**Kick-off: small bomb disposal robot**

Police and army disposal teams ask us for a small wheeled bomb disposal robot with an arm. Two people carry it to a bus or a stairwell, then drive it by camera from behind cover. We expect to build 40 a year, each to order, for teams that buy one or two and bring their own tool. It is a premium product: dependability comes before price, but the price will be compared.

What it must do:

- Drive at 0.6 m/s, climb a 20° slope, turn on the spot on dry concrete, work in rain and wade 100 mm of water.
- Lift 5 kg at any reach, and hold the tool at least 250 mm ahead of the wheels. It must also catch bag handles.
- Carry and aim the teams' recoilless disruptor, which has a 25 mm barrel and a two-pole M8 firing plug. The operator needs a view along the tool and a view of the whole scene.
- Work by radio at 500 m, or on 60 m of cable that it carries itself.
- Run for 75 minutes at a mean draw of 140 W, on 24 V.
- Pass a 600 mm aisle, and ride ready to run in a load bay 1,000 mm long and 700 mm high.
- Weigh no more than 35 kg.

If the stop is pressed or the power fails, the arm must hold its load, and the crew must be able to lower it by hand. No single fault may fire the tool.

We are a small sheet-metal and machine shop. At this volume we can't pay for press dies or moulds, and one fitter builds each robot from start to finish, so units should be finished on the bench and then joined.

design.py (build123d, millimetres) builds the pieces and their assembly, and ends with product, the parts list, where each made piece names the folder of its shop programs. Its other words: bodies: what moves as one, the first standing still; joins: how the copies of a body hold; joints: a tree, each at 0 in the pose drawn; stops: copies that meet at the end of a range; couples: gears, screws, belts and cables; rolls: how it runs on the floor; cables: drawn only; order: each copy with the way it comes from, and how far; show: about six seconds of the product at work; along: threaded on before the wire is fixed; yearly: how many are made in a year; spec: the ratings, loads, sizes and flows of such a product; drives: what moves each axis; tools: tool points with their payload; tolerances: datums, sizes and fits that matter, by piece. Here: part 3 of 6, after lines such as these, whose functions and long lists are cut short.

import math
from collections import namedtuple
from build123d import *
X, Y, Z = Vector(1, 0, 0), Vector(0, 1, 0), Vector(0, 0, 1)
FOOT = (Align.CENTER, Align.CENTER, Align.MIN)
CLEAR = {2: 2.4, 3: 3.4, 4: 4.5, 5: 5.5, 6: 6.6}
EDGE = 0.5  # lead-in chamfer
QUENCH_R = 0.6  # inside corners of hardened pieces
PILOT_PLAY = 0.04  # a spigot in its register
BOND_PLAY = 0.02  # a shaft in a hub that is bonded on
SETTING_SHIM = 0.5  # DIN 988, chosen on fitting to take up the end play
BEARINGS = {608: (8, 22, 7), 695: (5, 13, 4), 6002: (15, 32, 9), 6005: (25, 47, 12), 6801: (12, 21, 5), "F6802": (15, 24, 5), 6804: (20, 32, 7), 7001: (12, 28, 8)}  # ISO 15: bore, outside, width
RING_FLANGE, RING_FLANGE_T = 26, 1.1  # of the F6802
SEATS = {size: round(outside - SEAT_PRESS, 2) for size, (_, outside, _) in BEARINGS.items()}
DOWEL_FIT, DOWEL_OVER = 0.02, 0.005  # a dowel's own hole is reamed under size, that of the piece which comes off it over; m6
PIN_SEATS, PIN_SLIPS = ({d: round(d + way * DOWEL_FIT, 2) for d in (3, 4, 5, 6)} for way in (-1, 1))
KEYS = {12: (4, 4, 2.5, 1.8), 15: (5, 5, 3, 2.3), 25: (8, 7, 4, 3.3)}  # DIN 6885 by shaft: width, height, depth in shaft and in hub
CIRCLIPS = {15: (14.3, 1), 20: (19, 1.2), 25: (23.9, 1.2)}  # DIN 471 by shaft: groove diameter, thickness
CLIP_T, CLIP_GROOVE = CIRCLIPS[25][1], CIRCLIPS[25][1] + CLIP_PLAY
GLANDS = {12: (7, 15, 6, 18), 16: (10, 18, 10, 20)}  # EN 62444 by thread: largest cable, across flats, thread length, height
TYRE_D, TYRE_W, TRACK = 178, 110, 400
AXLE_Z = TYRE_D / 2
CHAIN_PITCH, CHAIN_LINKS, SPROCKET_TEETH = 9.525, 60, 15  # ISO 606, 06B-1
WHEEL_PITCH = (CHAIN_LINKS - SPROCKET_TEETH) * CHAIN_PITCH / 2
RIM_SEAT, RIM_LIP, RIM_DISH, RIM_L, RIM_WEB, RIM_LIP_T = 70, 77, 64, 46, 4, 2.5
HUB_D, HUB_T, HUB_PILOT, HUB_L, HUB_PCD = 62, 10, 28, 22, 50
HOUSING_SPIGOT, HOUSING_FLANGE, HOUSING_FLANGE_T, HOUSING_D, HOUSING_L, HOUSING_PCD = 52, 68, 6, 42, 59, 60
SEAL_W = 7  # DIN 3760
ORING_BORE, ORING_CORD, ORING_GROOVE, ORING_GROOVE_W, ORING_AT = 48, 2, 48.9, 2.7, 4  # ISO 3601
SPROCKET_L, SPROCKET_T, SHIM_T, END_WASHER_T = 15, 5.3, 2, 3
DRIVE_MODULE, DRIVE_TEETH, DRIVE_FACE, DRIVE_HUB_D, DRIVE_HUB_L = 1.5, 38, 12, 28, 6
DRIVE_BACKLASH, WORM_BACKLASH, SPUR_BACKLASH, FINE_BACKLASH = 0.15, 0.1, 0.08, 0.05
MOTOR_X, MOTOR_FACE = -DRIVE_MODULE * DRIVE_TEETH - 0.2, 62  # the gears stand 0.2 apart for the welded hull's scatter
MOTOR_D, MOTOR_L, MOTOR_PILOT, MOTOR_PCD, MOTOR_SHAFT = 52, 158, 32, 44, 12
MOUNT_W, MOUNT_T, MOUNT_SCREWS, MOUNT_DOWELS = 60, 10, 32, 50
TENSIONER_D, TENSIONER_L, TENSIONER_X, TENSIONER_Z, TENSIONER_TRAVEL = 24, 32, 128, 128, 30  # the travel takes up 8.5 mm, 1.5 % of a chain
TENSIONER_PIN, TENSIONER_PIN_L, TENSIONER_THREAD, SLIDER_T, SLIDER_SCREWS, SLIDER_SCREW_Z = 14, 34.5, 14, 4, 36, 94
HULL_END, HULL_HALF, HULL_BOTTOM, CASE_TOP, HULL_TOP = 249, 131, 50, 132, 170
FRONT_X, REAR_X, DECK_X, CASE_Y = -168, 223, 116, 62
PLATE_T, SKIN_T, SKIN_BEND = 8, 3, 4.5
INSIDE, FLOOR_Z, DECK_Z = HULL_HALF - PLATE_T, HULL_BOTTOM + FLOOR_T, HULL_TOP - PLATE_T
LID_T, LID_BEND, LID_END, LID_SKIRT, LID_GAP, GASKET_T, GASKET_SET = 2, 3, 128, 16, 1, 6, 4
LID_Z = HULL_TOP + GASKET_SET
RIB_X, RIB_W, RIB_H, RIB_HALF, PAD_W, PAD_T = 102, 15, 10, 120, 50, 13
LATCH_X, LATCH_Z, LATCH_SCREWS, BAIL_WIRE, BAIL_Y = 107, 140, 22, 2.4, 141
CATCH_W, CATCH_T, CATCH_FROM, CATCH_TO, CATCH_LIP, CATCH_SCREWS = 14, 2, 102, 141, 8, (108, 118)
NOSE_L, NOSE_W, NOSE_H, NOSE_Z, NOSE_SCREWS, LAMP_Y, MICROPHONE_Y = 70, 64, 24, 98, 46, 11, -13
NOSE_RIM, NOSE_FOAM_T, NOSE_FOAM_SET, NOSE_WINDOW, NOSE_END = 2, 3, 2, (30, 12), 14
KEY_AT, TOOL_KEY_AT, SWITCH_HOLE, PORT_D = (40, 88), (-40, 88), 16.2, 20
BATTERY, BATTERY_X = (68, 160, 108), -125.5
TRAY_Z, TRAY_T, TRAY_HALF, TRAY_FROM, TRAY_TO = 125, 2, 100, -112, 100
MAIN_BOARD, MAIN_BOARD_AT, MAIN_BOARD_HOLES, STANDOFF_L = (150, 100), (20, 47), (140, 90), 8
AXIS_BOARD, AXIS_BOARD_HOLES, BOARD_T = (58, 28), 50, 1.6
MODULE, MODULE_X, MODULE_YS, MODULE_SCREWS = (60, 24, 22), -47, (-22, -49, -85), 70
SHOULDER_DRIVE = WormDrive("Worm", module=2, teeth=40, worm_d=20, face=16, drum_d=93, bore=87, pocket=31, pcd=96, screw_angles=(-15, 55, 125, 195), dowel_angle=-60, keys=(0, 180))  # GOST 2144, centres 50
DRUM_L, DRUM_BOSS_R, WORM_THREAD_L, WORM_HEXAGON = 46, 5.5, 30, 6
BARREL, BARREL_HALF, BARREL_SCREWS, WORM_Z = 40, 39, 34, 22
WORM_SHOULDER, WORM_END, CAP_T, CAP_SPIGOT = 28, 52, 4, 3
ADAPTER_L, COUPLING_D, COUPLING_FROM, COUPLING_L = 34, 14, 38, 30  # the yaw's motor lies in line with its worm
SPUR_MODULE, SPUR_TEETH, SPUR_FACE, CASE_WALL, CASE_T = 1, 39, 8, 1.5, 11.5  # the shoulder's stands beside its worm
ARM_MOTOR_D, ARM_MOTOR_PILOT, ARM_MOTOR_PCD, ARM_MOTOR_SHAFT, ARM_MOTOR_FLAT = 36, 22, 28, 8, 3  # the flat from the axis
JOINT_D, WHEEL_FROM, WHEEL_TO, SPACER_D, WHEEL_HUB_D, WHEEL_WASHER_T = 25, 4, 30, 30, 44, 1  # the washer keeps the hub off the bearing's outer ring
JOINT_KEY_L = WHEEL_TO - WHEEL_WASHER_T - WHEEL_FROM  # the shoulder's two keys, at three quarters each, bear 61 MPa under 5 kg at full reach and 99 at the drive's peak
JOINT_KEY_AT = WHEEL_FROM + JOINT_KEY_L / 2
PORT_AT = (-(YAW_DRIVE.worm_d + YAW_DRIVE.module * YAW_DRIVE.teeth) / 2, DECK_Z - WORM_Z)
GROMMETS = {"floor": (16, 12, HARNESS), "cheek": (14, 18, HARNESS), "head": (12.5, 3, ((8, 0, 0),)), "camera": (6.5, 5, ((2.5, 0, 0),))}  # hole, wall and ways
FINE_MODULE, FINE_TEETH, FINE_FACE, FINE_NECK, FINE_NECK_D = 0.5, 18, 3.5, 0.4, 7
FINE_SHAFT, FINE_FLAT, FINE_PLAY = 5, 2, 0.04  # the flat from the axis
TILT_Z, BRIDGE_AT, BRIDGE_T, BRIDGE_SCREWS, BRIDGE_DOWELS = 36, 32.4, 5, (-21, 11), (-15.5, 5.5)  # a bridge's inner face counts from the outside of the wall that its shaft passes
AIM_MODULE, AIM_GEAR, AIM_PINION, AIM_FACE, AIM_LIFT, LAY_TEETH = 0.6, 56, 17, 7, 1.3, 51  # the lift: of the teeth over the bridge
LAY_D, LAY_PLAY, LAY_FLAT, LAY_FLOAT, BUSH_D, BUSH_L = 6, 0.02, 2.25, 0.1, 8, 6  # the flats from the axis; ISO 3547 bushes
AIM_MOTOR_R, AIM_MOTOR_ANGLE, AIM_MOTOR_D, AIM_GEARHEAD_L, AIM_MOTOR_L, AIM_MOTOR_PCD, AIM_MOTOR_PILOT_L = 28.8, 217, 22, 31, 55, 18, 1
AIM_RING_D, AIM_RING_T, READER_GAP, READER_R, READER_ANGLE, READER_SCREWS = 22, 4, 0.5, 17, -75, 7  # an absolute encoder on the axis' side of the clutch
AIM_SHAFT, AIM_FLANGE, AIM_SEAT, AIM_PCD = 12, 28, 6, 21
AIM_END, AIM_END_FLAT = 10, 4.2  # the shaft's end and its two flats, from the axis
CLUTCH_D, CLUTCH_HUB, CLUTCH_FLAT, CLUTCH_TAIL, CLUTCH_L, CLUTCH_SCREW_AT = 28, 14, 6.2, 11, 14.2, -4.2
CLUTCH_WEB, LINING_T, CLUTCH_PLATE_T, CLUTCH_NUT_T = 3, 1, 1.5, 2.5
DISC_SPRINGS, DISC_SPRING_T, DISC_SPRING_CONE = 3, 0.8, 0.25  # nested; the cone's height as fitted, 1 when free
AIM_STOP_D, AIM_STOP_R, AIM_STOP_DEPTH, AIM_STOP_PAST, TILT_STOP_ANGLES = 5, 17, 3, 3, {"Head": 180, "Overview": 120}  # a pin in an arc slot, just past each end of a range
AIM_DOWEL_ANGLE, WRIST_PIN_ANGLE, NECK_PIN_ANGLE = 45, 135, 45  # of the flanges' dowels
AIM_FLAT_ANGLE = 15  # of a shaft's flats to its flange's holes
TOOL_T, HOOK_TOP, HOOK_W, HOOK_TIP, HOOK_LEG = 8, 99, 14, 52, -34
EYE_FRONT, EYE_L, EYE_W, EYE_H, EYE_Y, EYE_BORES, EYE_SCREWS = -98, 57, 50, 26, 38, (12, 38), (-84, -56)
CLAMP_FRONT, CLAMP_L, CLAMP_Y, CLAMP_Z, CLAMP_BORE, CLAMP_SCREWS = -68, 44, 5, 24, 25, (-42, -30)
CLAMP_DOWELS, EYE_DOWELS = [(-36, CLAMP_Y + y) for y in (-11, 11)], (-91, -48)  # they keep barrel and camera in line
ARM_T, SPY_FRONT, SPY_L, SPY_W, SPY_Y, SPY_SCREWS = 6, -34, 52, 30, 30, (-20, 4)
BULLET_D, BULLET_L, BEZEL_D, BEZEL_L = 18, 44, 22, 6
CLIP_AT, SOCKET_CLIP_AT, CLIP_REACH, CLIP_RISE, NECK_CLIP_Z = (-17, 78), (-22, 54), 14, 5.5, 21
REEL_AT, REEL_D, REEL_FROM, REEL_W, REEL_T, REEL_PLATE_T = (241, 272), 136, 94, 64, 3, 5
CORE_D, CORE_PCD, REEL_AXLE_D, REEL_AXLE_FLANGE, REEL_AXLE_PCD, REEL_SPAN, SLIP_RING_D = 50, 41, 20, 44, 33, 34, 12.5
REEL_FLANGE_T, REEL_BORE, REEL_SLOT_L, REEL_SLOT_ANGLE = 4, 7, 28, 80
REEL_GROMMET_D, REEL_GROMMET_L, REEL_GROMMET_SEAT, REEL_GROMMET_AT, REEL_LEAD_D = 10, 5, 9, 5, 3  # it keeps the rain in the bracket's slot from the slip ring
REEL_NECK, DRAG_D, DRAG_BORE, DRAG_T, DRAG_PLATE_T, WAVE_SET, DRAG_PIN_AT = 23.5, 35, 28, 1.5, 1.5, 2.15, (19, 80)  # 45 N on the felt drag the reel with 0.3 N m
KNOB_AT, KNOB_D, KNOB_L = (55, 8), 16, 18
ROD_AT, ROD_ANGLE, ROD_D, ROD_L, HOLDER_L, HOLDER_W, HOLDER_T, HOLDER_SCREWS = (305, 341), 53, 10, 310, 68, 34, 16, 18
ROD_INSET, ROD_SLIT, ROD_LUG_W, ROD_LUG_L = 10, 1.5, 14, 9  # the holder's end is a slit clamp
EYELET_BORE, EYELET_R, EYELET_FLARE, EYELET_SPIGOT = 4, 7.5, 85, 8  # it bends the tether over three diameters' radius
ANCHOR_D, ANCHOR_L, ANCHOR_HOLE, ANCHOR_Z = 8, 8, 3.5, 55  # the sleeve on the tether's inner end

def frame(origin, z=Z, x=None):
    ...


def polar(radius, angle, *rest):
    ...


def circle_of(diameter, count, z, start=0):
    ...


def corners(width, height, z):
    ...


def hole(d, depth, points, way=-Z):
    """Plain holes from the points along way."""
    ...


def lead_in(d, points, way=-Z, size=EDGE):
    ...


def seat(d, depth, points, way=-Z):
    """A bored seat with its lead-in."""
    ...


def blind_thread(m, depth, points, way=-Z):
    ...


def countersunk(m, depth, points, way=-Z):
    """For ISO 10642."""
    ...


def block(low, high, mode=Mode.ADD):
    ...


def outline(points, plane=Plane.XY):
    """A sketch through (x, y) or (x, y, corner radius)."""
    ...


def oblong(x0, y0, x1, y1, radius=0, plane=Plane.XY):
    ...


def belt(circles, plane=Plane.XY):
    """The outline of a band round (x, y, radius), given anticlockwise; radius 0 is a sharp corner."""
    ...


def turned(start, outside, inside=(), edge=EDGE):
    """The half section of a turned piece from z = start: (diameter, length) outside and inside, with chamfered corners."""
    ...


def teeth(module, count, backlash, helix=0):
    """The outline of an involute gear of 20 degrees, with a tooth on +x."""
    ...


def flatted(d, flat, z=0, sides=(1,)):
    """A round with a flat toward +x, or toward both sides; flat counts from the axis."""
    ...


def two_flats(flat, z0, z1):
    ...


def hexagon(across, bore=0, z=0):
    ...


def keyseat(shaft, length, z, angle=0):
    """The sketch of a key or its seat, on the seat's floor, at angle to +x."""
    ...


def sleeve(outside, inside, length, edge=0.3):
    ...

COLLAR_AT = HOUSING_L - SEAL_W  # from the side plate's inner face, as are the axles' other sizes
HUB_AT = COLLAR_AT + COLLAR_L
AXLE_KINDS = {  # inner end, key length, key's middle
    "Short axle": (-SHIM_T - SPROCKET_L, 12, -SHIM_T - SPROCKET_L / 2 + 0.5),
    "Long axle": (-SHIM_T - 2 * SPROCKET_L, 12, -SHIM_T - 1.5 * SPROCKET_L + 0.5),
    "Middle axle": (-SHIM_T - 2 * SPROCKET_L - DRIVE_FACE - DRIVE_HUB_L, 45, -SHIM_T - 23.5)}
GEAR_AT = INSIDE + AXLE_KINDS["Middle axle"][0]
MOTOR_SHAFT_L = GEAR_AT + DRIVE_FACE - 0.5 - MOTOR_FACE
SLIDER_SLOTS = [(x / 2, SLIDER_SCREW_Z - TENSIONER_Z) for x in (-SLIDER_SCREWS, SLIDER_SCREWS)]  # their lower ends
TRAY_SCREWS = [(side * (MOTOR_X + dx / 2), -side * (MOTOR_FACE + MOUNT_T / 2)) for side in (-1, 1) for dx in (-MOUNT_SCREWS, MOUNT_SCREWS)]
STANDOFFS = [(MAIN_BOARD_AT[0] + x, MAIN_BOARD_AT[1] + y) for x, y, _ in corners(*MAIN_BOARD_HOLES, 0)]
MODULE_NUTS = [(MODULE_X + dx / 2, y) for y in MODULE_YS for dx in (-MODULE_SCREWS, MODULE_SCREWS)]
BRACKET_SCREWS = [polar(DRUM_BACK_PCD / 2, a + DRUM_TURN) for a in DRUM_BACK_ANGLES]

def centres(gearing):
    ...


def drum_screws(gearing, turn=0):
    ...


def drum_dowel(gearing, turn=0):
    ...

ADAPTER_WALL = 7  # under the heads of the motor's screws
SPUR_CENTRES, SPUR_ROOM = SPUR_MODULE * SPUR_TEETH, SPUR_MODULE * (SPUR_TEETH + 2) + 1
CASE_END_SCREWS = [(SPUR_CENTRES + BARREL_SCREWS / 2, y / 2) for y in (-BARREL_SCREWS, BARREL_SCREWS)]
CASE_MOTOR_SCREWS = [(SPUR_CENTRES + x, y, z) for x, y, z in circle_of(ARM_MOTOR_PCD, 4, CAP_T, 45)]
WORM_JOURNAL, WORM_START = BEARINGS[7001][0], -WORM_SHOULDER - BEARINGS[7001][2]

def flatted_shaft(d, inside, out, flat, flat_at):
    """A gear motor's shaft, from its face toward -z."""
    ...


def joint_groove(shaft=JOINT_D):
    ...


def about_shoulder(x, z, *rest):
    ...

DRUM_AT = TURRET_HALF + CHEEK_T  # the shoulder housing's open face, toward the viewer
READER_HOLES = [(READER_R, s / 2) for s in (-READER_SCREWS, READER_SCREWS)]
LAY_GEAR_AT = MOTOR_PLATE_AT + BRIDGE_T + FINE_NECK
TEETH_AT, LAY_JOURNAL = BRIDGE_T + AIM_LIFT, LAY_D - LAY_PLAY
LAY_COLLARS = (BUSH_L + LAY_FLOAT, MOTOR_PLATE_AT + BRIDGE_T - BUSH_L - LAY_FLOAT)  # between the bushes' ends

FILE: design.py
def lay_steps(teeth_d):
    low, high = LAY_COLLARS
    return [(LAY_JOURNAL, low), (BUSH_D, TEETH_AT - low), (teeth_d, AIM_FACE), (BUSH_D, high - TEETH_AT - AIM_FACE), (LAY_JOURNAL, LAY_GEAR_AT + FINE_FACE - high)]


def make_aiming_pinion():
    with BuildPart() as part:  # one with the lay shaft
        revolve(turned(0, lay_steps(BUSH_D), edge=0.3), Axis.Z)
        extrude(Plane.XY.offset(TEETH_AT) * teeth(AIM_MODULE, AIM_PINION, FINE_BACKLASH), AIM_FACE)
        two_flats(LAY_FLAT - BOND_PLAY / 2, LAY_GEAR_AT, LAY_GEAR_AT + FINE_FACE)
    return part.part


def make_lay_gear():
    with BuildPart() as part:
        extrude(teeth(FINE_MODULE, LAY_TEETH, FINE_BACKLASH), FINE_FACE)
        extrude(flatted(LAY_D + BOND_PLAY, LAY_FLAT + BOND_PLAY / 2, 0, (-1, 1)), FINE_FACE, mode=Mode.SUBTRACT)
    return part.part


def make_axis_reader():
    face = AIM_RING_D / 2 + READER_GAP
    with BuildPart() as part:  # about the axis that it reads, from the bridge toward -z
        extrude(oblong(face, -6, READER_R + 2.5, 6, 1), -CLUTCH_TAIL)
        hole(CLEAR[2], CLUTCH_TAIL, [(*p, 0) for p in READER_HOLES])
    return part.part


GEAR_RECESS = (AIM_FACE - CLUTCH_WEB) / 2
WEB_AT = TEETH_AT + GEAR_RECESS
CLUTCH_PLATE_AT, CLUTCH_TOP = WEB_AT + CLUTCH_WEB + LINING_T, BRIDGE_T + CLUTCH_L
CLUTCH_NUT_AT = CLUTCH_PLATE_AT + CLUTCH_PLATE_T + DISC_SPRINGS * DISC_SPRING_T + DISC_SPRING_CONE
CLUTCH_STEPS = [(BEARINGS["F6802"][0], CLUTCH_TAIL - joint_groove(15)[1]), joint_groove(15), (BEARINGS["F6802"][0], BRIDGE_T), (17.5, 0.5), (CLUTCH_D, WEB_AT - LINING_T - BRIDGE_T - 0.5), (CLUTCH_HUB, CLUTCH_TOP - WEB_AT + LINING_T)]


def make_aiming_gear():
    with BuildPart() as part:  # the clutch's linings grip its web
        extrude(teeth(AIM_MODULE, AIM_GEAR, FINE_BACKLASH), AIM_FACE)
        for z in (0, AIM_FACE):
            revolve(turned(z - GEAR_RECESS, [(CLUTCH_D + 2 * QUENCH_R, 2 * GEAR_RECESS)], edge=QUENCH_R), Axis.Z, mode=Mode.SUBTRACT)
        hole(CLUTCH_HUB + PILOT_PLAY, AIM_FACE, [(0, 0, 0)], Z)
    return part.part


def make_clutch_hub():
    with BuildPart() as part:  # its end has an M14 x 1 thread
        revolve(turned(-CLUTCH_TAIL, CLUTCH_STEPS, edge=0.3), Axis.Z)
        extrude(flatted(AIM_END, AIM_END_FLAT, -CLUTCH_TAIL, (-1, 1)), CLUTCH_TAIL + CLUTCH_TOP, mode=Mode.SUBTRACT)
        two_flats(CLUTCH_FLAT, CLUTCH_PLATE_AT - 0.5, CLUTCH_TOP)
        hole(4, 10, [(10, 0, CLUTCH_SCREW_AT)], -X)
    return part.part


def make_clutch_plate():
    with BuildPart() as part:
        Cylinder(CLUTCH_D / 2, CLUTCH_PLATE_T, align=FOOT)
        extrude(flatted(CLUTCH_HUB + 0.2, CLUTCH_FLAT + 0.1, 0, (-1, 1)), CLUTCH_PLATE_T, mode=Mode.SUBTRACT)
    return part.part


def make_disc_spring():
    inside, outside = CLUTCH_HUB / 2 + 0.1, CLUTCH_D / 2
    under = [(inside, DISC_SPRING_CONE), (inside + 0.6, DISC_SPRING_CONE), (outside - 0.6, 0), (outside, 0)]
    with BuildPart() as part:  # as fitted
        revolve(outline(under + [(r, z + DISC_SPRING_T) for r, z in under[::-1]], Plane.XZ), Axis.Z)
    return part.part


def make_aiming_motor():
    with BuildPart() as part:  # three planetary stages and a coreless motor
        revolve(turned(-AIM_MOTOR_PILOT_L, [(BEARINGS[695][1] - PILOT_PLAY, AIM_MOTOR_PILOT_L), (AIM_MOTOR_D, AIM_GEARHEAD_L - 1), (AIM_MOTOR_D - 2, 1), (AIM_MOTOR_D, AIM_MOTOR_L - AIM_GEARHEAD_L)], edge=0.3), Axis.Z)
        hole(10, 0.5, [(0, 0, -AIM_MOTOR_PILOT_L)], Z)
        hole(FINE_SHAFT + 0.1, 6 + AIM_MOTOR_PILOT_L, [(0, 0, -AIM_MOTOR_PILOT_L)], Z)
        hole(2, 4, circle_of(AIM_MOTOR_PCD, 4, 0), Z)
    return part.part


def make_aiming_motor_shaft():
    return flatted_shaft(FINE_SHAFT, 6, BRIDGE_T + FINE_NECK + FINE_FACE, FINE_NECK + FINE_FACE, FINE_FLAT)


HUB_TOP_AT, SHAFT_END_L = BRIDGE_AT - CLUTCH_TOP, CLUTCH_TAIL + CLUTCH_TOP  # from the housing's outer face
SHAFT_STEPS = [(AIM_SHAFT - PILOT_PLAY, 2), (AIM_FLANGE, AIM_SEAT - 1), (14.5, 1), (AIM_SHAFT, HUB_TOP_AT - 0.5), (AIM_END - BOND_PLAY, SHAFT_END_L + 0.5)]


def make_aiming_shaft():
    with BuildPart() as part:  # from the housing's outer face at z = 0 inward
        revolve(turned(-AIM_SEAT - 2, SHAFT_STEPS), Axis.Z)
        hole(3, AIM_SEAT - 1, circle_of(AIM_PCD, 4, -1, -AIM_FLAT_ANGLE))
        hole(PIN_SEATS[4], AIM_SEAT - 1, [polar(AIM_PCD / 2, AIM_DOWEL_ANGLE - AIM_FLAT_ANGLE, -1)])
        two_flats(AIM_END_FLAT - BOND_PLAY / 2, HUB_TOP_AT - 0.5, HUB_TOP_AT + SHAFT_END_L)
    return part.part


# ---- Cameras and the tool holder; plates lie on the tilt flange at z = 0 and reach to -z

def flange_holes(thickness, name):
    seat(AIM_SHAFT, thickness, [(0, 0, 0)])
    hole(CLEAR[3], thickness, circle_of(AIM_PCD, 4, 0))
    hole(PIN_SLIPS[4], thickness, [polar(AIM_PCD / 2, AIM_DOWEL_ANGLE, 0)])
    hole(PIN_SEATS[AIM_STOP_D], thickness, [polar(AIM_STOP_R, TILT_STOP_ANGLES[name], 0)])


EYE_SCREW_Y, SPY_SCREW_Y = EYE_Y - 9.5, SPY_Y - 10


def make_tool_plate():
    low, tip = HOOK_TOP - HOOK_W, HOOK_TIP + HOOK_W / 2
    with BuildPart() as part:
        extrude(outline([(16, -16, 14), (16, 14, 10), (0, 34, 10), (0, low, 8), (tip, low, 6.9), (tip, HOOK_TOP, 6.9), (-18, HOOK_TOP, 10), (HOOK_LEG, 72, 10), (HOOK_LEG, 35, 5),
                         (EYE_FRONT + 3, 35, 4), (EYE_FRONT + 3, 23, 4), (-49, 23, 5), (-49, -16, 8)]), -TOOL_T)
        flange_holes(TOOL_T, "Head")
        hole(CLEAR[3], TOOL_T, [(x, EYE_SCREW_Y, 0) for x in EYE_SCREWS])
        hole(CLEAR[5], TOOL_T, [(x, CLAMP_Y, 0) for x in CLAMP_SCREWS])
        hole(PIN_SEATS[5], TOOL_T, [(HOOK_TIP, HOOK_TOP - HOOK_W / 2, 0)])
        hole(PIN_SEATS[4], TOOL_T, [(*p, 0) for p in CLAMP_DOWELS])
        hole(PIN_SEATS[3], TOOL_T, [(x, EYE_SCREW_Y, 0) for x in EYE_DOWELS])
        hole(3, TOOL_T, [(*CLIP_AT, 0), (*SOCKET_CLIP_AT, 0)])
    return part.part


def camera_block(front, length, width, height, y, z, bores, screws, screw_y, dowels=()):
    with BuildPart() as part:
        extrude(oblong(y - height / 2, -z, y + height / 2, -z - width, 2, Plane.YZ.offset(front)), length)
        seat(BULLET_D, BULLET_L + 1, [(front, y, -z - b) for b in bores], X)
        hole(GROMMETS["camera"][0], length, [(front, y, -z - b) for b in bores], X)
        hole(3, height / 2, [(front + 8, y - height / 2, -z - b) for b in bores], Y)  # set screws
        blind_thread(3, 5, [(x, screw_y, -z) for x in screws])
        for x in dowels:
            hole(PIN_SLIPS[3], 5.5, [(x, screw_y, -z)])
    return part.part


def make_head_camera_housing():
    return camera_block(EYE_FRONT, EYE_L, EYE_W, EYE_H, EYE_Y, TOOL_T, EYE_BORES, EYE_SCREWS, EYE_SCREW_Y, EYE_DOWELS)


def make_overview_camera_housing():
    return camera_block(SPY_FRONT, SPY_L, SPY_W, SPY_W, SPY_Y, ARM_T, [SPY_W / 2], SPY_SCREWS, SPY_SCREW_Y)


CLAMP_AXIS = -TOOL_T - CLAMP_Z
PINCH_XS, PINCH_Z, CLAMP_HALF = (CLAMP_FRONT + 10, CLAMP_FRONT + CLAMP_L - 10), CLAMP_AXIS - 19, 17

def make_tool_clamp():
    low, high, ear = CLAMP_Y - CLAMP_HALF, CLAMP_Y + CLAMP_HALF, PINCH_Z - 6
    with BuildPart() as part:  # a slit collar for the 25 mm barrel of a recoilless disruptor
        extrude(outline([(low, -TOOL_T, 2), (high, -TOOL_T, 2), (high, ear, 3), (low, ear, 3)], Plane.YZ.offset(CLAMP_FRONT)), CLAMP_L)
        seat(CLAMP_BORE, CLAMP_L, [(CLAMP_FRONT, CLAMP_Y, CLAMP_AXIS)], X)
        block((CLAMP_FRONT, CLAMP_Y - 1, CLAMP_AXIS), (CLAMP_FRONT + CLAMP_L, CLAMP_Y + 1, ear), Mode.SUBTRACT)
        hole(5, CLAMP_Z, [(x, CLAMP_Y, -TOOL_T) for x in CLAMP_SCREWS])
        hole(PIN_SLIPS[4], 6.5, [(*p, -TOOL_T) for p in CLAMP_DOWELS])
        hole(4, 2 * CLAMP_HALF, [(x, low, PINCH_Z) for x in PINCH_XS], Y)
        hole(CLEAR[4], CLAMP_HALF, [(x, low, PINCH_Z) for x in PINCH_XS], Y)
    return part.part


def make_camera_arm():
    with BuildPart() as part:
        extrude(belt([(0, 0, 15), (SPY_SCREWS[1] + 3, SPY_SCREW_Y + 2, 7), (SPY_SCREWS[0], SPY_SCREW_Y + 2, 7)]), -ARM_T)
        flange_holes(ARM_T, "Overview")
        countersunk(3, ARM_T, [(x, SPY_SCREW_Y, 0) for x in SPY_SCREWS])
    return part.part


def make_cable_clip():
    with BuildPart() as part:  # DIN 3016
        extrude(oblong(-5, -6, CLIP_REACH, 6, 0), 1.5)
        with Locations(frame((CLIP_REACH, -6, CLIP_RISE), Y)):
            Cylinder(CLIP_RISE, 12, align=FOOT)
        hole(8, 12, [(CLIP_REACH, -6, CLIP_RISE)], Y)
        hole(CLEAR[3], 1.5, [(0, 0, 1.5)])
    return part.part


def make_tool_socket():
    with BuildPart() as part:  # the disruptor's lead plugs in at -z
        revolve(turned(-14, [(10, 7), (8, 15), (5, 4)], [(6, 5), (0, 21)]), Axis.Z)
    return part.part


# ---- Tether reel

REEL_PLATE_AT = DRUM_AT + DRUM_L
REEL_AXLE_AT = REEL_PLATE_AT + REEL_PLATE_T
CORE_AT = REEL_FROM + REEL_T
ROD_WAY = Vector(polar(1, ROD_ANGLE))
HOLDER_HOLES = [(ROD_AT[0] + s * ROD_WAY.X / 2, ROD_AT[1] + s * ROD_WAY.Y / 2) for s in (-HOLDER_SCREWS, HOLDER_SCREWS)]
REEL_AXLE_SCREWS = [polar(REEL_AXLE_PCD / 2, angle) for angle in (-100, 20, 140)]
REEL_AXLE_HOLES = [(REEL_AT[0] + x, REEL_AT[1] + y) for x, y in REEL_AXLE_SCREWS]


def make_reel_bracket():
    with BuildPart() as part:
        extrude(belt([(0, 0, SHOULDER_DRIVE.drum_d / 2), about_shoulder(*HOLDER_HOLES[1], 10), about_shoulder(238, 334, 10)]), REEL_PLATE_T)
        hole(CLEAR[5], REEL_PLATE_T, [(*p, REEL_PLATE_T) for p in BRACKET_SCREWS] + [about_shoulder(*p, REEL_PLATE_T) for p in HOLDER_HOLES])
        hole(3, REEL_PLATE_T, [about_shoulder(*p, REEL_PLATE_T) for p in REEL_AXLE_HOLES])
        with BuildSketch():  # the slip ring's lead lies in it
            with Locations(Pos(*about_shoulder(*REEL_AT)) * Rot(0, 0, REEL_SLOT_ANGLE) * Pos(REEL_SLOT_L / 2, 0)):
                SlotCenterToCenter(REEL_SLOT_L, REEL_BORE)
        extrude(amount=REEL_PLATE_T, mode=Mode.SUBTRACT)
    return part.part


def make_reel_axle():
    neck, mouth = CORE_AT - REEL_AXLE_AT, REEL_GROMMET_AT + REEL_GROMMET_L
    bores = [(REEL_GROMMET_SEAT, mouth), (REEL_BORE, neck + REEL_SPAN - 12 - mouth), (SLIP_RING_D, 14 + CLIP_GROOVE)]
    with BuildPart() as part:
        revolve(turned(0, [(REEL_AXLE_FLANGE, REEL_FLANGE_T), (REEL_NECK, neck - REEL_FLANGE_T), (REEL_AXLE_D, REEL_SPAN), joint_groove(REEL_AXLE_D), (REEL_AXLE_D, 2)], bores), Axis.Z)
        countersunk(3, REEL_FLANGE_T, [(*p, REEL_FLANGE_T) for p in REEL_AXLE_SCREWS])
        hole(PIN_SEATS[3], REEL_FLANGE_T, [polar(*DRAG_PIN_AT, REEL_FLANGE_T)])
    return part.part


def make_reel_grommet():
    return sleeve(REEL_GROMMET_D, REEL_LEAD_D, REEL_GROMMET_L, EDGE)


def make_drag_washer():
    return sleeve(DRAG_D, DRAG_BORE, DRAG_T, 0)  # felt


def make_drag_plate():
    with BuildPart() as part:  # it slides on the axle, and a pin keeps it from turning
        Cylinder(REEL_AXLE_FLANGE / 2 + 1, DRAG_PLATE_T, align=FOOT)
        hole(REEL_NECK + 0.4, DRAG_PLATE_T, [(0, 0, 0)], Z)
        hole(CLEAR[3], DRAG_PLATE_T, [polar(*DRAG_PIN_AT, 0)], Z)
    return part.part


def make_wave_spring():
    return sleeve(31, REEL_NECK + 0.5, WAVE_SET, 0)  # the room of its waves as fitted


def make_reel_core():
    _, bearing, width = BEARINGS[6804]
    with BuildPart() as part:
        revolve(turned(0, [(CORE_D, REEL_W)], [(SEATS[6804], width), (bearing - 3, REEL_SPAN - 2 * width), (SEATS[6804], REEL_W - REEL_SPAN + width)]), Axis.Z)
        blind_thread(3, 8, circle_of(CORE_PCD, 3, REEL_W))
        blind_thread(3, 8, circle_of(CORE_PCD, 3, 0), Z)
        hole(ANCHOR_HOLE, CORE_D / 2, [(0, CORE_D / 2, ANCHOR_Z)], -Y)  # the tether's inner end
        lead_in(ANCHOR_HOLE, [(0, CORE_D / 2, ANCHOR_Z)], -Y, 2)
    return part.part


def make_inner_flange():
    with BuildPart() as part:
        Cylinder(REEL_D / 2, REEL_T, align=FOOT)
        hole(29, REEL_T, [(0, 0, REEL_T)])
        countersunk(3, REEL_T, circle_of(CORE_PCD, 3, 0), Z)
    return part.part


def make_outer_flange():
    with BuildPart() as part:
        Cylinder(REEL_D / 2, REEL_T, align=FOOT)
        with BuildSketch(Plane.XY.offset(REEL_T)):
            Circle(40)
            Circle(36, mode=Mode.SUBTRACT)
        extrude(amount=-0.8, mode=Mode.SUBTRACT)  # ring round the middle
        countersunk(3, REEL_T, circle_of(CORE_PCD, 3, REEL_T))
        countersunk(4, REEL_T, [(*KNOB_AT, 0)], Z)
    return part.part


def make_reel_knob():
    with BuildPart() as part:
        revolve(turned(0, [(KNOB_D, KNOB_L)], edge=1.5), Axis.Z)
        blind_thread(4, 11, [(0, 0, 0)], Z)
    return part.part


def make_tether_coil():
    turns, radius = 16, REEL_D / 2 - 5
    step = REEL_W / turns
    with BuildPart() as part:
        with BuildSketch(Plane.XZ):
            with BuildLine():
                Polyline((radius, 0), (CORE_D / 2, 0), (CORE_D / 2, REEL_W), (radius, REEL_W))
                for k in range(turns):
                    ThreePointArc((radius, k * step), (radius + 1.4, (k + 0.5) * step), (radius, (k + 1) * step))
            make_face()
        revolve(axis=Axis.Z)
    return part.part


def make_slip_ring_stator():
    with BuildPart() as part:
        revolve(turned(-14, [(SLIP_RING_D - 0.05, 14), (16, 2)], [(0, 8), (6.1, 8)], 0.3), Axis.Z)
    return part.part


def make_slip_ring_rotor():
    with BuildPart() as part:
        revolve(turned(-6, [(6, 12)], edge=0.3), Axis.Z)
    return part.part


def make_slip_ring_driver():
    return sleeve(32.5, 5.6, 3, 0)  # rubber, tight on the rotor and in the core


def rod_holder_blank():
    axis = HOLDER_L - ROD_INSET
    with BuildPart() as part:  # x runs along the rod
        extrude(oblong(-HOLDER_T / 2, 0, HOLDER_T / 2, HOLDER_L - 3, 2, Plane.YZ), HOLDER_W / 2, both=True)
        extrude(oblong(-HOLDER_T / 2, axis, HOLDER_T / 2, HOLDER_L + ROD_LUG_L - 3, 2, Plane.YZ), ROD_LUG_W / 2, both=True)
        seat(ROD_D, HOLDER_W, [(HOLDER_W / 2, 0, axis)], -X)
        blind_thread(5, 10, [(s / 2, 0, 0) for s in (-HOLDER_SCREWS, HOLDER_SCREWS)], Z)
        hole(4, HOLDER_T, [(0, HOLDER_T / 2, HOLDER_L)], -Y)
        hole(CLEAR[4], HOLDER_T / 2, [(0, HOLDER_T / 2, HOLDER_L)], -Y)
    return part.part


def make_rod_holder():
    with BuildPart() as part:
        add(rod_holder_blank())
        block((-HOLDER_W / 2, -ROD_SLIT / 2, HOLDER_L - ROD_INSET), (HOLDER_W / 2, ROD_SLIT / 2, HOLDER_L + ROD_LUG_L), Mode.SUBTRACT)
    return part.part


def make_guide_rod():
    return sleeve(ROD_D - 0.05, ROD_D - 4, ROD_L, 0)


def make_eyelet():
    bore, spigot = EYELET_BORE / 2, (ROD_D - 4) / 2 - 0.05
    middle, mouth = ((bore + EYELET_R - x, z) for x, z in (polar(EYELET_R, EYELET_FLARE / 2), polar(EYELET_R, EYELET_FLARE)))
    with BuildPart() as part:  # its flange lies on the rod's end at z = 0
        with BuildSketch(Plane.XZ):
            with BuildLine():
                ThreePointArc((bore, 0), middle, mouth)
                ThreePointArc(mouth, (mouth[0] + 1, mouth[1] - 0.5), (mouth[0] + 0.8, mouth[1] - 1.8))
                Polyline((mouth[0] + 0.8, mouth[1] - 1.8), (ROD_D / 2 - 0.1, 0), (spigot, 0), (spigot, -EYELET_SPIGOT), (bore + 0.4, -EYELET_SPIGOT), (bore, 2 - EYELET_SPIGOT), (bore, 0))
            make_face()
        revolve(axis=Axis.Z)
    return part.part


def make_tether_anchor():
    return sleeve(ANCHOR_D, 3, ANCHOR_L, 0)


def make_tether_plug():
    with BuildPart() as part:
        revolve(turned(-30, [(9, 10), (8, 12), (5, 8)]), Axis.Z)
    return part.part


# ---- Standard parts

def fastener(standard, m, length):
    """A screw with its bearing face at z = 0 and its shank toward -z."""
    head, high, key = {"ISO4762": ({2: 3.8, 3: 5.5, 4: 7, 5: 8.5, 6: 10}[m], m, {2: 1.5, 3: 2.5, 4: 3, 5: 4, 6: 5}[m]), "ISO7380": (1.9 * m if m < 6 else 10.5, 0.55 * m, 0.65 * m),
                       "ISO10642": (2.24 * m, 0, 0.65 * m), "ISO4026": (m, 0, m / 2)}[standard]
    top = {"ISO4762": [(m / 2, 0), (head / 2, 0), (head / 2, 0.9 * high), (head / 2 - 0.1 * high, high)],
           "ISO7380": [(m / 2, 0), (head / 2, 0), (head / 2, 0.15 * high), (0.42 * head, 0.55 * high), (0.22 * head, high)],
           "ISO10642": [(m / 2, -0.62 * m), (head / 2, 0)], "ISO4026": [(m / 2, 0)]}[standard]
    with BuildPart() as part:
        revolve(outline([(0, -length), (0.39 * m, -length), (m / 2, 0.12 * m - length), *top, (0, high)], Plane.XZ), Axis.Z)
        with BuildSketch(Plane.XY.offset(high)):
            RegularPolygon(key / 2, 6, major_radius=False)
        extrude(amount=-0.4 * m, mode=Mode.SUBTRACT)
    return part.part


def inner_ring(size):
    bore, outside, width = BEARINGS[size]
    return sleeve(bore + 0.32 * (outside - bore), bore, width, 0)


def outer_ring(size):
    bore, outside, width = BEARINGS[size]
    shield = outside - 0.3 * (outside - bore)
    with BuildPart() as part:
        revolve(turned(0, [(outside, width)], [(shield, 0.3), (bore + 0.32 * (outside - bore) + 0.1, width - 0.6), (shield, 0.3)], 0), Axis.Z)
    return part.part


def flanged_ring(size):
    with BuildPart() as part:  # the flange lies at the top
        add(outer_ring(size))
        revolve(turned(BEARINGS[size][2] - RING_FLANGE_T, [(RING_FLANGE, RING_FLANGE_T)], [(BEARINGS[size][1] - 1, RING_FLANGE_T)], 0), Axis.Z)
    return part.part


def parallel_key(shaft, length):
    with BuildPart() as part:
        extrude(keyseat(shaft, length, 0), KEYS[shaft][1])
    return part.part


def circlip(shaft):
    groove, thickness = CIRCLIPS[shaft]
    with BuildPart() as part:
        with BuildSketch():
            with Locations((0, -0.5)):
                Circle(groove / 2 + 2 * thickness)
            with Locations((-3, shaft / 2 + 1), (3, shaft / 2 + 1)):
                Circle(2.2)
                Circle(1, mode=Mode.SUBTRACT)
            Circle(groove / 2, mode=Mode.SUBTRACT)
            with Locations((0, shaft / 2)):
                Rectangle(2, 10, mode=Mode.SUBTRACT)
        extrude(amount=thickness)
    return part.part


def lip_seal(shaft, outside, width=SEAL_W):
    section = [(outside / 2, 0), (outside / 2, SEAL_W), (shaft / 2 + 1, SEAL_W), (shaft / 2 - 0.2, 2.5), (shaft / 2 + 0.6, 1.2), (shaft / 2 + 2, 1.2), (shaft / 2 + 2.5, 5), (outside / 2 - 1.5, 5), (outside / 2 - 1.5, 0)]
    with BuildPart() as part:
        revolve(outline([(r, z * width / SEAL_W) for r, z in section], Plane.XZ), Axis.Z)
    return part.part


def dowel(d, length):
    with BuildPart() as part:
        revolve(turned(0, [(d + DOWEL_OVER, length)], edge=0.3), Axis.Z)
    return part.part


def make_clinch_nut():
    with BuildPart() as part:
        revolve(turned(-0.9, [(4.2, 0.9), (6.3, 1.5)], [(3, 2.4)], 0), Axis.Z)
    return part.part


def thin_nut(m, across, height):
    with BuildPart() as part:
        extrude(hexagon(across, m), height)
    return part.part


def make_insert():
    with BuildPart() as part:
        revolve(turned(-8, [(5, 8)], [(4, 8)], 0), Axis.Z)
    return part.part


def gland(m):
    bore, across, thread_length, height = GLANDS[m]
    with BuildPart() as part:
        revolve(turned(-thread_length, [(m, thread_length), (across - 1, 6), (across - 2, 2), (across, height - 8)], [(bore, thread_length + height)]), Axis.Z)
        extrude(hexagon(across, bore), 3.5)
    return part.part


def grommet(hole_d, wall, ways):
    squeeze = 1.2 if len(ways) > 1 else 0.1  # those with several ways seal
    with BuildPart() as part:
        revolve(turned(-wall, [(hole_d + squeeze, wall), (hole_d + 3, 1.5)], edge=0), Axis.Z)
        for d, x, y in ways:
            hole(d, wall + 1.5, [(x, y, 1.5)])
    return part.part


def make_magnet():
    with BuildPart() as part:
        Cylinder(3, 3, align=FOOT)
    return part.part


# ---- Assembly: each function below places its copies and notes the steps that put them there

PLACES, BODIES, JOINS, JOINTS, COUPLES, DRIVES = {}, {"hull": []}, [], [], [], []
SCREW_KINDS = {"Cap screw": "ISO4762", "Thread lock cap screw": "ISO4762", "Thread lock button screw": "ISO7380",  # the lock also seals threads that pass through a wall
               "Thread lock countersunk screw": "ISO10642", "Thread lock set screw": "ISO4026"}


class Bench:
    """A frame to place copies in, the body that they belong to, and the list of steps that they join."""

    def __init__(self, place=Location(), body="hull", steps=None):
        self.place, self.body, self.steps = place, body, [] if steps is None else steps

    def at(self, place=Location(), body=None):
        return Bench(self.place * place, body or self.body, self.steps)

    def aside(self, place=Location(), body=None):
        return Bench(self.place * place, body or self.body)

    def point(self, *p):
        return [round(v, 3) for v in (self.place * Pos(*p)).position]

    def way(self, v):
        return [round(v, 5) for v in (self.place * Pos(v)).position - self.place.position]

    def copy(self, piece, place=Location(), body=None):
        PLACES.setdefault(piece, []).append(self.place * place)
        name = f"{piece}-{len(PLACES[piece])}"
        BODIES.setdefault(body or self.body, []).append(name)
        return name

    def step(self, names, way=None, travel=60, **words):
        if isinstance(way, list):
            words["path"] = [self.way(move) for move in way]
        elif way is not None:
            words.update({"from": self.way(way), "travel": travel})
        self.steps.append({"put": names, **words})
        return names

    def put(self, piece, place=Location(), way=None, travel=60, body=None, **words):
        return self.step([self.copy(piece, place, body)], way, travel, **words)[0]

    def several(self, piece, places, way, travel=30, **words):
        return self.step([self.copy(piece, place) for place in places], way, travel, **words)

    def screws(self, piece, points, way=Z, then=None):
        """Their heads bear at the points and face way; then: the rest of their way out."""
        travel = int(piece.rpartition("x")[2]) + 4
        return self.several(piece, [frame(p, way) for p in points], [(travel + 10) * way, then] if then else way, travel)

    def bearing(self, size, z, way, inner, outer, housing=None, shaft=None, travel=30):
        rings = self.step([self.copy(f"Bearing {size} inner ring", Pos(0, 0, z), inner), self.copy(f"Bearing {size} outer ring", Pos(0, 0, z), outer)], way, travel)
        join("press", *[(ring, other) for ring, other in zip(rings, (shaft, housing)) if other])  # tight in the housing; on the shaft a push fit, held by shoulders, clips and nuts
        return rings[0]

    def key(self, piece, place, shaft):
        join("press", (self.at(place).put(piece, way=X, travel=10), shaft))  # tapped into its seat, and shut in by the hub

    def circlip(self, piece, z, way, shaft, travel=15):
        join("snap", (self.put(piece, Pos(0, 0, z), way, travel), shaft))

    def grommet(self, kind, place, wall):
        join("press", (self.at(place).put(f"{kind.title()} grommet", way=Z, travel=GROMMETS[kind][1] + 2), wall))

    def mount(self, name, group, way, travel=100):
        self.steps.append({"group": name, "steps": group.steps})
        self.step(["@" + name], way, travel)

    def hinge(self, name, on, moves, axis=Z, **words):
        JOINTS.append({"name": name, "type": "hinge", "on": on, "moves": moves, "at": self.point(0, 0, 0), "axis": self.way(axis), **words})


def join(kind, *pairs):
    JOINS.extend([a, b, kind] for a, b in pairs)


def bedded(*pairs):
    join("glue", *pairs)  # flange sealant that keeps water out; the screws hold the joint, and it comes apart


def drive(joint, by, rated, peak, speed, **words):
    DRIVES.append({"joint": joint, "by": by, "rated": rated, "peak": peak, "speed": speed, **words})


def meshed(turn, toward, count, other):
    """The turn of a gear of other teeth that stands in the direction toward from one of count teeth at turn."""
    return (toward + 180 + 180 / other - (turn - toward) * count / other) % (360 / other)


def upright(x, y, z):
    """A plate that stands along the robot, with its z toward the viewer."""
    return frame((x, y, z), -Y, X)


def side_frame(side):
    """On the middle axle: y up, z outward. The right side is the left one turned half round."""
    return frame((0, 0, AXLE_Z), side * Y, -side * X)


SIDES = {"left": -1, "right": 1}


def weld_hull(robot):
    hull = robot.aside()
    floor = hull.put("Floor", Pos(0, 0, HULL_BOTTOM))
    walls = [hull.put("Front wall", frame((FRONT_X, 0, 0), X, Y), Z), hull.put("Rear wall", frame((REAR_X - SKIN_T, 0, 0), X, Y), Z)]
    join("weld", *[(wall, floor) for wall in walls])  # TIG, as are all welds
    caps = {side: [] for side in SIDES.values()}
    for end, name, wall in ((-1, "Nose", walls[0]), (1, "Tail", walls[1])):
        for side in SIDES.values():
            cheek = hull.put(f"{name} cheek", frame((end * HULL_END, side * (CASE_Y + SKIN_T / 2) - end * SKIN_T / 2, CASE_TOP), end * Y, -end * X), end * X, 100)
            cap = hull.put(f"{name} cap", frame((end * HULL_END, side * (INSIDE + CASE_Y + SKIN_T) / 2, CASE_TOP), Z, -end * X), end * X, 100)
            join("weld", (cheek, floor), (cheek, wall), (cap, cheek), (cap, floor), (cap, wall))
            caps[side].append(cap)
    for side in SIDES.values():
        plate = hull.put("Side plate", upright(0, side * (HULL_HALF - PLATE_T / 2) + PLATE_T / 2, 0), side * Y)
        join("weld", *[(plate, other) for other in (floor, *walls, *caps[side])])
    robot.mount("hull", hull, None)


def fit_axle(robot, side, x, kind, turn, body):
    """One cartridge, screwed into the side plate. Returns the bench on its axle and its sprockets."""
    seat_ = robot.at(side_frame(side) * Pos(x, 0, INSIDE))
    unit = seat_.aside()
    turning = unit.at(Rot(0, 0, turn), body)
    width, (end, key_length, key_at) = BEARINGS[6002][2], AXLE_KINDS[kind]
    housing = unit.put("Axle housing")
    unit.put("Housing seal", Pos(0, 0, ORING_AT), -Z, 10)
    outer = unit.bearing(6002, COLLAR_AT - width, Z, body, "hull", housing)
    turning.put("Bearing sleeve", Pos(0, 0, width), -Z, 50)
    inner = unit.bearing(6002, 0, -Z, body, "hull", housing)
    join("press", (unit.put("Axle seal", Pos(0, 0, COLLAR_AT), Z, 15), housing))
    shaft = turning.put(kind, way=Z, travel=120)
    join("press", (outer, shaft), (inner, shaft))
    if kind == "Middle axle":  # its gear is too large for the side plate's bore
        seat_.mount(body + " cartridge", unit, Z, 80)
        turning = seat_.at(Rot(0, 0, turn), body)
    if kind == "Long axle":
        turning.put("Sprocket spacer", Pos(0, 0, -SHIM_T - SPROCKET_L), -Z, 40)
    else:
        turning.put("Axle shim", Pos(0, 0, -SHIM_T), -Z, 55)
    turning.key(f"Key 5x5x{key_length}", Pos(0, 0, key_at), shaft)
    slots = {"Short axle": [1], "Long axle": [2], "Middle axle": [1, 2]}[kind]
    wheels = [turning.put("Sprocket", Pos(0, 0, -SHIM_T - k * SPROCKET_L), -Z, 55) for k in slots]
    if kind == "Middle axle":
        wheels.append(turning.put("Axle gear", Pos(0, 0, end), -Z, 25))
    turning.put("End washer", Pos(0, 0, end - END_WASHER_T), -Z, 10)
    turning.screws("Thread lock button screw M6x14", [(0, 0, end - END_WASHER_T)], -Z)
    if kind != "Middle axle":
        seat_.mount(body + " cartridge", unit, Z, 60)
    seat_.screws("Thread lock cap screw M4x14", circle_of(HOUSING_PCD, 4, PLATE_T + HOUSING_FLANGE_T, 45))
    seat_.hinge(body, "hull", body, -side * Z)
    return seat_.at(Rot(0, 0, turn), body), shaft, wheels


def fit_wheel(bench, shaft, side):
    bench.key("Key 5x5x16", Pos(0, 0, HUB_AT + HUB_L / 2), shaft)
    middle = TRACK / 2 - INSIDE
    wheel = bench.aside()
    wheel.put("Wheel hub", Pos(0, 0, HUB_AT))
    inner = wheel.put("Rim half", frame((0, 0, middle), -Z, X), Z, 60)
    tyre = wheel.put("Tyre", frame((0, 0, middle), side * Z, X), Z, 120)
    outer = wheel.put("Rim half", Pos(0, 0, middle), Z, 60)
    join("glue", (tyre, inner), (tyre, outer))  # the bonded beads carry the torque
    wheel.screws("Thread lock cap screw M6x16", circle_of(HUB_PCD, 4, middle + RIM_WEB, 45))
    bench.mount(bench.body, wheel, Z, 80)
    bench.put("End washer", Pos(0, 0, HUB_AT + HUB_L), Z, 60)
    bench.screws("Thread lock button screw M6x14", [(0, 0, HUB_AT + HUB_L + END_WASHER_T)])
    return [bench.body, tyre]


def fit_tensioner(wall, name):
    unit = wall.aside()
    unit.put("Tensioner slider")
    unit.put("Chain tensioner", Pos(0, 0, SLIDER_T + 0.25), Z, 10)
    unit.put("Tensioner pin", Pos(0, 0, SLIDER_T), Z, 40)
    unit.screws("Thread lock countersunk screw M6x16", [(0, 0, 0)], -Z)
    wall.mount(name, unit, Y, 80)
    wall.screws("Thread lock button screw M6x12", [(*p, SLIDER_T) for p in SLIDER_SLOTS], Z, 100 * Y)


def fit_drive_train(robot):
    axles, gears, chains = [], {}, []
    for name, side in SIDES.items():
        ends = ("rear", "front") if side < 0 else ("front", "rear")
        *middle, (*sprockets, gears[name]) = fit_axle(robot, side, 0, "Middle axle", 90, f"{name} middle wheel")
        axles.append((*middle, side))
        for way, kind, end, sprocket in zip((1, -1), ("Short axle", "Long axle"), ends, sprockets):
            *bench, (follower,) = fit_axle(robot, side, way * WHEEL_PITCH, kind, 90 - way * 180 / SPROCKET_TEETH, f"{name} {end} wheel")
            axles.append((*bench, side))
            plane = INSIDE - SHIM_T - (1 if way > 0 else 2) * SPROCKET_L + SPROCKET_T / 2
            chains.append((side_frame(side) * frame((0, 0, plane), way * Z, way * X), {"follows": f"{name} {end} wheel", "drive": f"{name} middle wheel", "between": [follower, sprocket]}))
            fit_tensioner(robot.at(side_frame(side) * frame((way * TENSIONER_X, TENSIONER_Z - AXLE_Z, INSIDE), -Z, -X)), f"{name} {end} tensioner")
    for name, side in SIDES.items():
        place, rotor = robot.at(side_frame(side) * Pos(MOTOR_X, 0, MOTOR_FACE)), f"{name} motor rotor"
        unit = place.aside()
        unit.put("Motor mount")
        mesh = Rot(0, 0, 180 / DRIVE_TEETH - 90)
        motor = unit.step([unit.copy("Drive motor"), unit.copy("Drive motor shaft", mesh, rotor)], -Z, 50)
        unit.screws("Thread lock cap screw M5x12", circle_of(MOTOR_PCD, 4, MOUNT_T - 5.5, 45))
        gear = unit.put("Motor gear", Pos(0, 0, GEAR_AT + DRIVE_FACE - MOTOR_FACE) * mesh * Rot(180, 0, 0), Z, 30, rotor)
        unit.put("Motor washer", Pos(0, 0, MOTOR_SHAFT_L + 0.5), Z, 10, rotor)
        unit.at(body=rotor).screws("Thread lock button screw M4x10", [(0, 0, MOTOR_SHAFT_L + 2)])
        place.mount(f"{name} drive", unit, [-3.5 * X, 130 * Y])
        pins = place.several("Dowel 4x10", [frame((x / 2, HULL_BOTTOM - AXLE_Z, MOUNT_T / 2), Y) for x in (-MOUNT_DOWELS, MOUNT_DOWELS)], -Y, 15)
        join("press", *[(pin, "Floor-1") for pin in pins])
        under = [Vector(x / 2, HULL_BOTTOM - AXLE_Z, MOUNT_T / 2) for x in (-MOUNT_SCREWS, MOUNT_SCREWS)]
        place.several("Bonded seal", [frame(p, -Y) for p in under], -Y, 10)
        place.screws("Thread lock button screw M5x14", [p - Y for p in under], -Y)
        place.hinge(rotor, "hull", rotor, -side * Z)
        COUPLES.append({"follows": rotor, "drive": f"{name} middle wheel", "ratio": -1, "between": [gear, gears[name]]})
        drive(f"{name} middle wheel", motor, 11, 22, 450, brake=True)
    for place, couple in chains:
        COUPLES.append({**couple, "belt": robot.put("Chain", place, in_place="threaded")})
    return axles


def fit_hull_fittings(robot):
    for y, z in (KEY_AT, TOOL_KEY_AT):
        panel = robot.at(frame((REAR_X, y, z), X, Y))
        panel.put("Key switch", way=Z, travel=40)
        panel.put("Switch nut", Pos(0, 0, -SKIN_T - 4), -Z, 35)
    join("press", (robot.put("Port grommet", frame((REAR_X, *PORT_AT), X, Y), X, 10), "Rear wall-1"))
    wall = robot.at(frame((FRONT_X, 0, NOSE_Z), -X, -Y))
    nose = wall.aside()
    box = nose.put("Nose box")
    inserts = nose.several("Insert", [frame((x / 2, 0, NOSE_FOAM_SET), -Z) for x in (-NOSE_SCREWS, NOSE_SCREWS)], -Z)
    join("press", *[(insert, box) for insert in inserts])  # knurled, and melted in
    join("glue", (nose.put("Nose gasket", Pos(0, 0, NOSE_FOAM_SET - NOSE_FOAM_T), -Z, 10), box))
    join("glue", (nose.put("Lamp", Pos(-LAMP_Y, 0, NOSE_L - BEZEL_L), Z), box), (nose.put("Microphone", Pos(-MICROPHONE_Y, 0, NOSE_L), Z), box))
    wall.mount("nose box", nose, Z)
    wall.screws("Thread lock cap screw M4x12", [(x / 2, 0, 4.5 - PLATE_T) for x in (-NOSE_SCREWS, NOSE_SCREWS)], -Z, 90 * Y)


def fit_electrics(robot):
    tray = robot.aside(Pos(0, 0, TRAY_Z))
    plate = tray.put("Tray")
    pressed = tray.several("Standoff", [Pos(*p) for p in STANDOFFS], -Z) + tray.several("Clinch nut", [frame((*p, 0), -Z) for p in MODULE_NUTS], -Z)
    join("press", *[(nut, plate) for nut in pressed])
    join("glue", (tray.put("Edge trim", way=-X, travel=30), plate))
    for piece, y in zip(("Command radio", "Video transmitter", "Tether modem"), MODULE_YS):
        tray.put(piece, Pos(MODULE_X, y, TRAY_T), Z)
    tray.screws("Thread lock button screw M3x6", [(*p, TRAY_T + 2) for p in MODULE_NUTS])
    robot.mount("tray", tray, Z)
    robot.screws("Thread lock button screw M5x10", [(*p, TRAY_Z + TRAY_T) for p in TRAY_SCREWS])
    robot.put("Main board", Pos(*MAIN_BOARD_AT, TRAY_Z + STANDOFF_L), Z)
    robot.screws("Thread lock button screw M3x6", [(*p, TRAY_Z + STANDOFF_L + BOARD_T) for p in STANDOFFS])
    robot.put("Battery", Pos(BATTERY_X, 0, FLOOR_Z), Z, 130)


def fit_lid(robot):
    """The lid lifts off with its catch strips once the latches are open."""
    lid = robot.aside(Pos(0, 0, LID_Z))
    sheet = lid.put("Lid")
    join("weld", (lid.put("Lid rib", frame((RIB_X, 0, 0), -Z, -X), -Z), sheet))
    nuts = lid.several("Clinch nut", [frame((x, side * y, 0), -Z) for x in (-LATCH_X, LATCH_X) for side in (-1, 1) for y in CATCH_SCREWS], -Z)
    join("press", *[(nut, sheet) for nut in nuts])
    soft = [lid.put("Lid gasket", Pos(0, 0, -GASKET_T), -Z), *lid.several("Battery pad", [Pos(BATTERY_X, y, -PAD_T) for y in (-45, 45)], -Z)]
    join("glue", *[(piece, sheet) for piece in soft])
    robot.mount("lid", lid, Z, 40)
    for side in SIDES.values():
        for x in (-LATCH_X, LATCH_X):
            latch = robot.at(frame((x, side * HULL_HALF, LATCH_Z), side * Y, -side * X))
            latch.put("Latch", way=Z, travel=30)
            latch.screws("Thread lock button screw M3x8", [(dx / 2, 0, 1.5) for dx in (-LATCH_SCREWS, LATCH_SCREWS)])
            catch = robot.at(frame((x, 0, LID_Z + LID_T), Z, side * Y))
            catch.put("Catch strip", way=X, travel=50)
            catch.screws("Thread lock button screw M3x6", [(y, 0, CATCH_T) for y in CATCH_SCREWS])


def fit_worm_drive(bench, gearing, joint, moving, shaft, carrier, key_angle, end):
    """Wheel, housing and worm on a carrier's spigot; bench's z runs into the housing, and the worm is driven from end. Returns the barrel's bench, the worm's turn, the worm, the housing and its cap."""
    rotor, width = f"{joint} worm", BEARINGS[6005][2]
    keyed = bench.at(Rot(0, 0, key_angle), moving)
    keyed.put("Joint shim", Pos(0, 0, WHEEL_FROM - SETTING_SHIM), Z)
    for angle in gearing.keys:
        keyed.key(f"Key 8x7x{JOINT_KEY_L}", Pos(0, 0, JOINT_KEY_AT) * Rot(0, 0, angle), shaft)
    wheel = keyed.put(f"{gearing.name} wheel", way=Z)
    keyed.put("Wheel washer", Pos(0, 0, WHEEL_TO - WHEEL_WASHER_T), Z)
    join("press", (bench.put("Dowel 3x12", Pos(*drum_dowel(gearing), -6), Z, 15), carrier))
    case = bench.aside()
    housing = case.put(f"{gearing.name} housing")
    case.bearing(6005, WHEEL_TO, -Z, moving, bench.body, housing, shaft, 50)
    bench.mount(f"{joint} housing", case, Z, 70)
    bench.screws("Thread lock cap screw M4x50", [(*p, DRUM_L - 4) for p in drum_screws(gearing)])
    keyed.circlip("Circlip 25", WHEEL_TO + width, Z, shaft, 25)
    barrel = bench.at(frame((0, -centres(gearing), WORM_Z), end * X, Z))
    turn = -end * (90 + (key_angle - 270) * gearing.teeth)  # brings a groove to the wheel's tooth
    worm = barrel.put(gearing.name, Rot(0, 0, turn), -Z, 90, rotor, lead=math.pi * gearing.module, at=barrel.point(0, 0, 0))
    barrel.bearing(7001, WORM_START, -Z, rotor, bench.body, housing, worm)  # face to face
    barrel.bearing(7001, WORM_SHOULDER, Z, rotor, bench.body, housing, worm)
    barrel.put("Worm shim", Pos(0, 0, WORM_START - SETTING_SHIM), -Z, 10)
    cap = barrel.put("Worm cap", frame((0, 0, -BARREL_HALF), -Z, X), -Z, 15)
    barrel.screws("Thread lock button screw M3x10", corners(BARREL_SCREWS, BARREL_SCREWS, -BARREL_HALF - CAP_T), -Z)
    barrel.put("Screw plug", frame((0, 0, -BARREL_HALF - CAP_T), -Z, X), -Z, 10)
    barrel.hinge(rotor, bench.body, rotor)
    COUPLES.append({"follows": rotor, "drive": joint, "ratio": end * gearing.teeth, "between": [worm, wheel]})
    return barrel, turn, worm, housing, cap


def fit_yaw_motor(barrel, turn, worm):
    """In line with the worm; its shaft slides into the coupling."""
    rotor, face = "yaw worm", Pos(0, 0, BARREL_HALF + ADAPTER_L)
    join("glue", (barrel.put("Coupling", Rot(0, 0, turn), Z, 20, rotor), worm))  # retaining compound; the flats carry the torque
    unit = barrel.aside()
    unit.put("Motor adapter", Pos(0, 0, BARREL_HALF))
    motor = unit.step([unit.copy("Yaw motor", face), unit.copy("Yaw motor shaft", face * Rot(0, 0, turn), rotor)], Z, 25)
    unit.several("Thread lock cap screw M3x12", [frame(p, -Z) for p in circle_of(ARM_MOTOR_PCD, 4, face.position.Z - ADAPTER_WALL)], -Z, 50)
    barrel.mount("yaw motor", unit, Z, 40)
    barrel.screws("Thread lock cap screw M3x40", corners(BARREL_SCREWS, BARREL_SCREWS, face.position.Z))
    drive("yaw", motor, 26, 52, 15)

def fit_shoulder_motor(barrel, turn, worm):
    """Beside the worm, which it drives through two equal gears. Returns their case."""
    rotor, toward = "shoulder rotor", -90
    case = barrel.at(Pos(0, 0, BARREL_HALF) * Rot(0, 0, toward))
    face, mesh = frame((SPUR_CENTRES, 0, -CAP_SPIGOT), -Z, X), 180 + 180 / SPUR_TEETH - (turn - toward)
    unit = case.aside()
    plate = unit.put("Gear plate")
    shaft = unit.copy("Shoulder motor shaft", face * Rot(0, 0, -mesh), rotor)
    motor = unit.step([unit.copy("Shoulder motor", face * Rot(0, 0, 45)), shaft], -Z, 25)
    unit.screws("Thread lock countersunk screw M3x12", CASE_MOTOR_SCREWS)
    driver = unit.put("Shoulder gear", Pos(SPUR_CENTRES, 0, CAP_T + 0.5) * Rot(0, 0, mesh), Z, 20, rotor)
    case.mount("shoulder motor", unit, [18 * Z, 100 * X])
    follower = case.put("Shoulder gear", Pos(0, 0, CAP_T + 0.5) * Rot(0, 0, turn - toward), Z, 15, "shoulder worm")
    join("glue", (driver, shaft), (follower, worm))  # retaining compound; the flats carry the torque
    cover = case.put("Gear cover", Pos(0, 0, CAP_T), Z, 15)
    case.screws("Thread lock countersunk screw M3x20", corners(BARREL_SCREWS, BARREL_SCREWS, CAP_T + CASE_T), Z, 100 * X)
    case.screws("Thread lock countersunk screw M3x16", [(*p, CAP_T + CASE_T) for p in CASE_END_SCREWS])
    case.at(Pos(SPUR_CENTRES, 0, 0)).hinge(rotor, "turret", rotor)
    COUPLES.append({"follows": rotor, "drive": "shoulder worm", "ratio": -1, "between": [driver, follower]})
    drive("shoulder", motor, 70, 95, 10, brake=True)
    return plate, cover
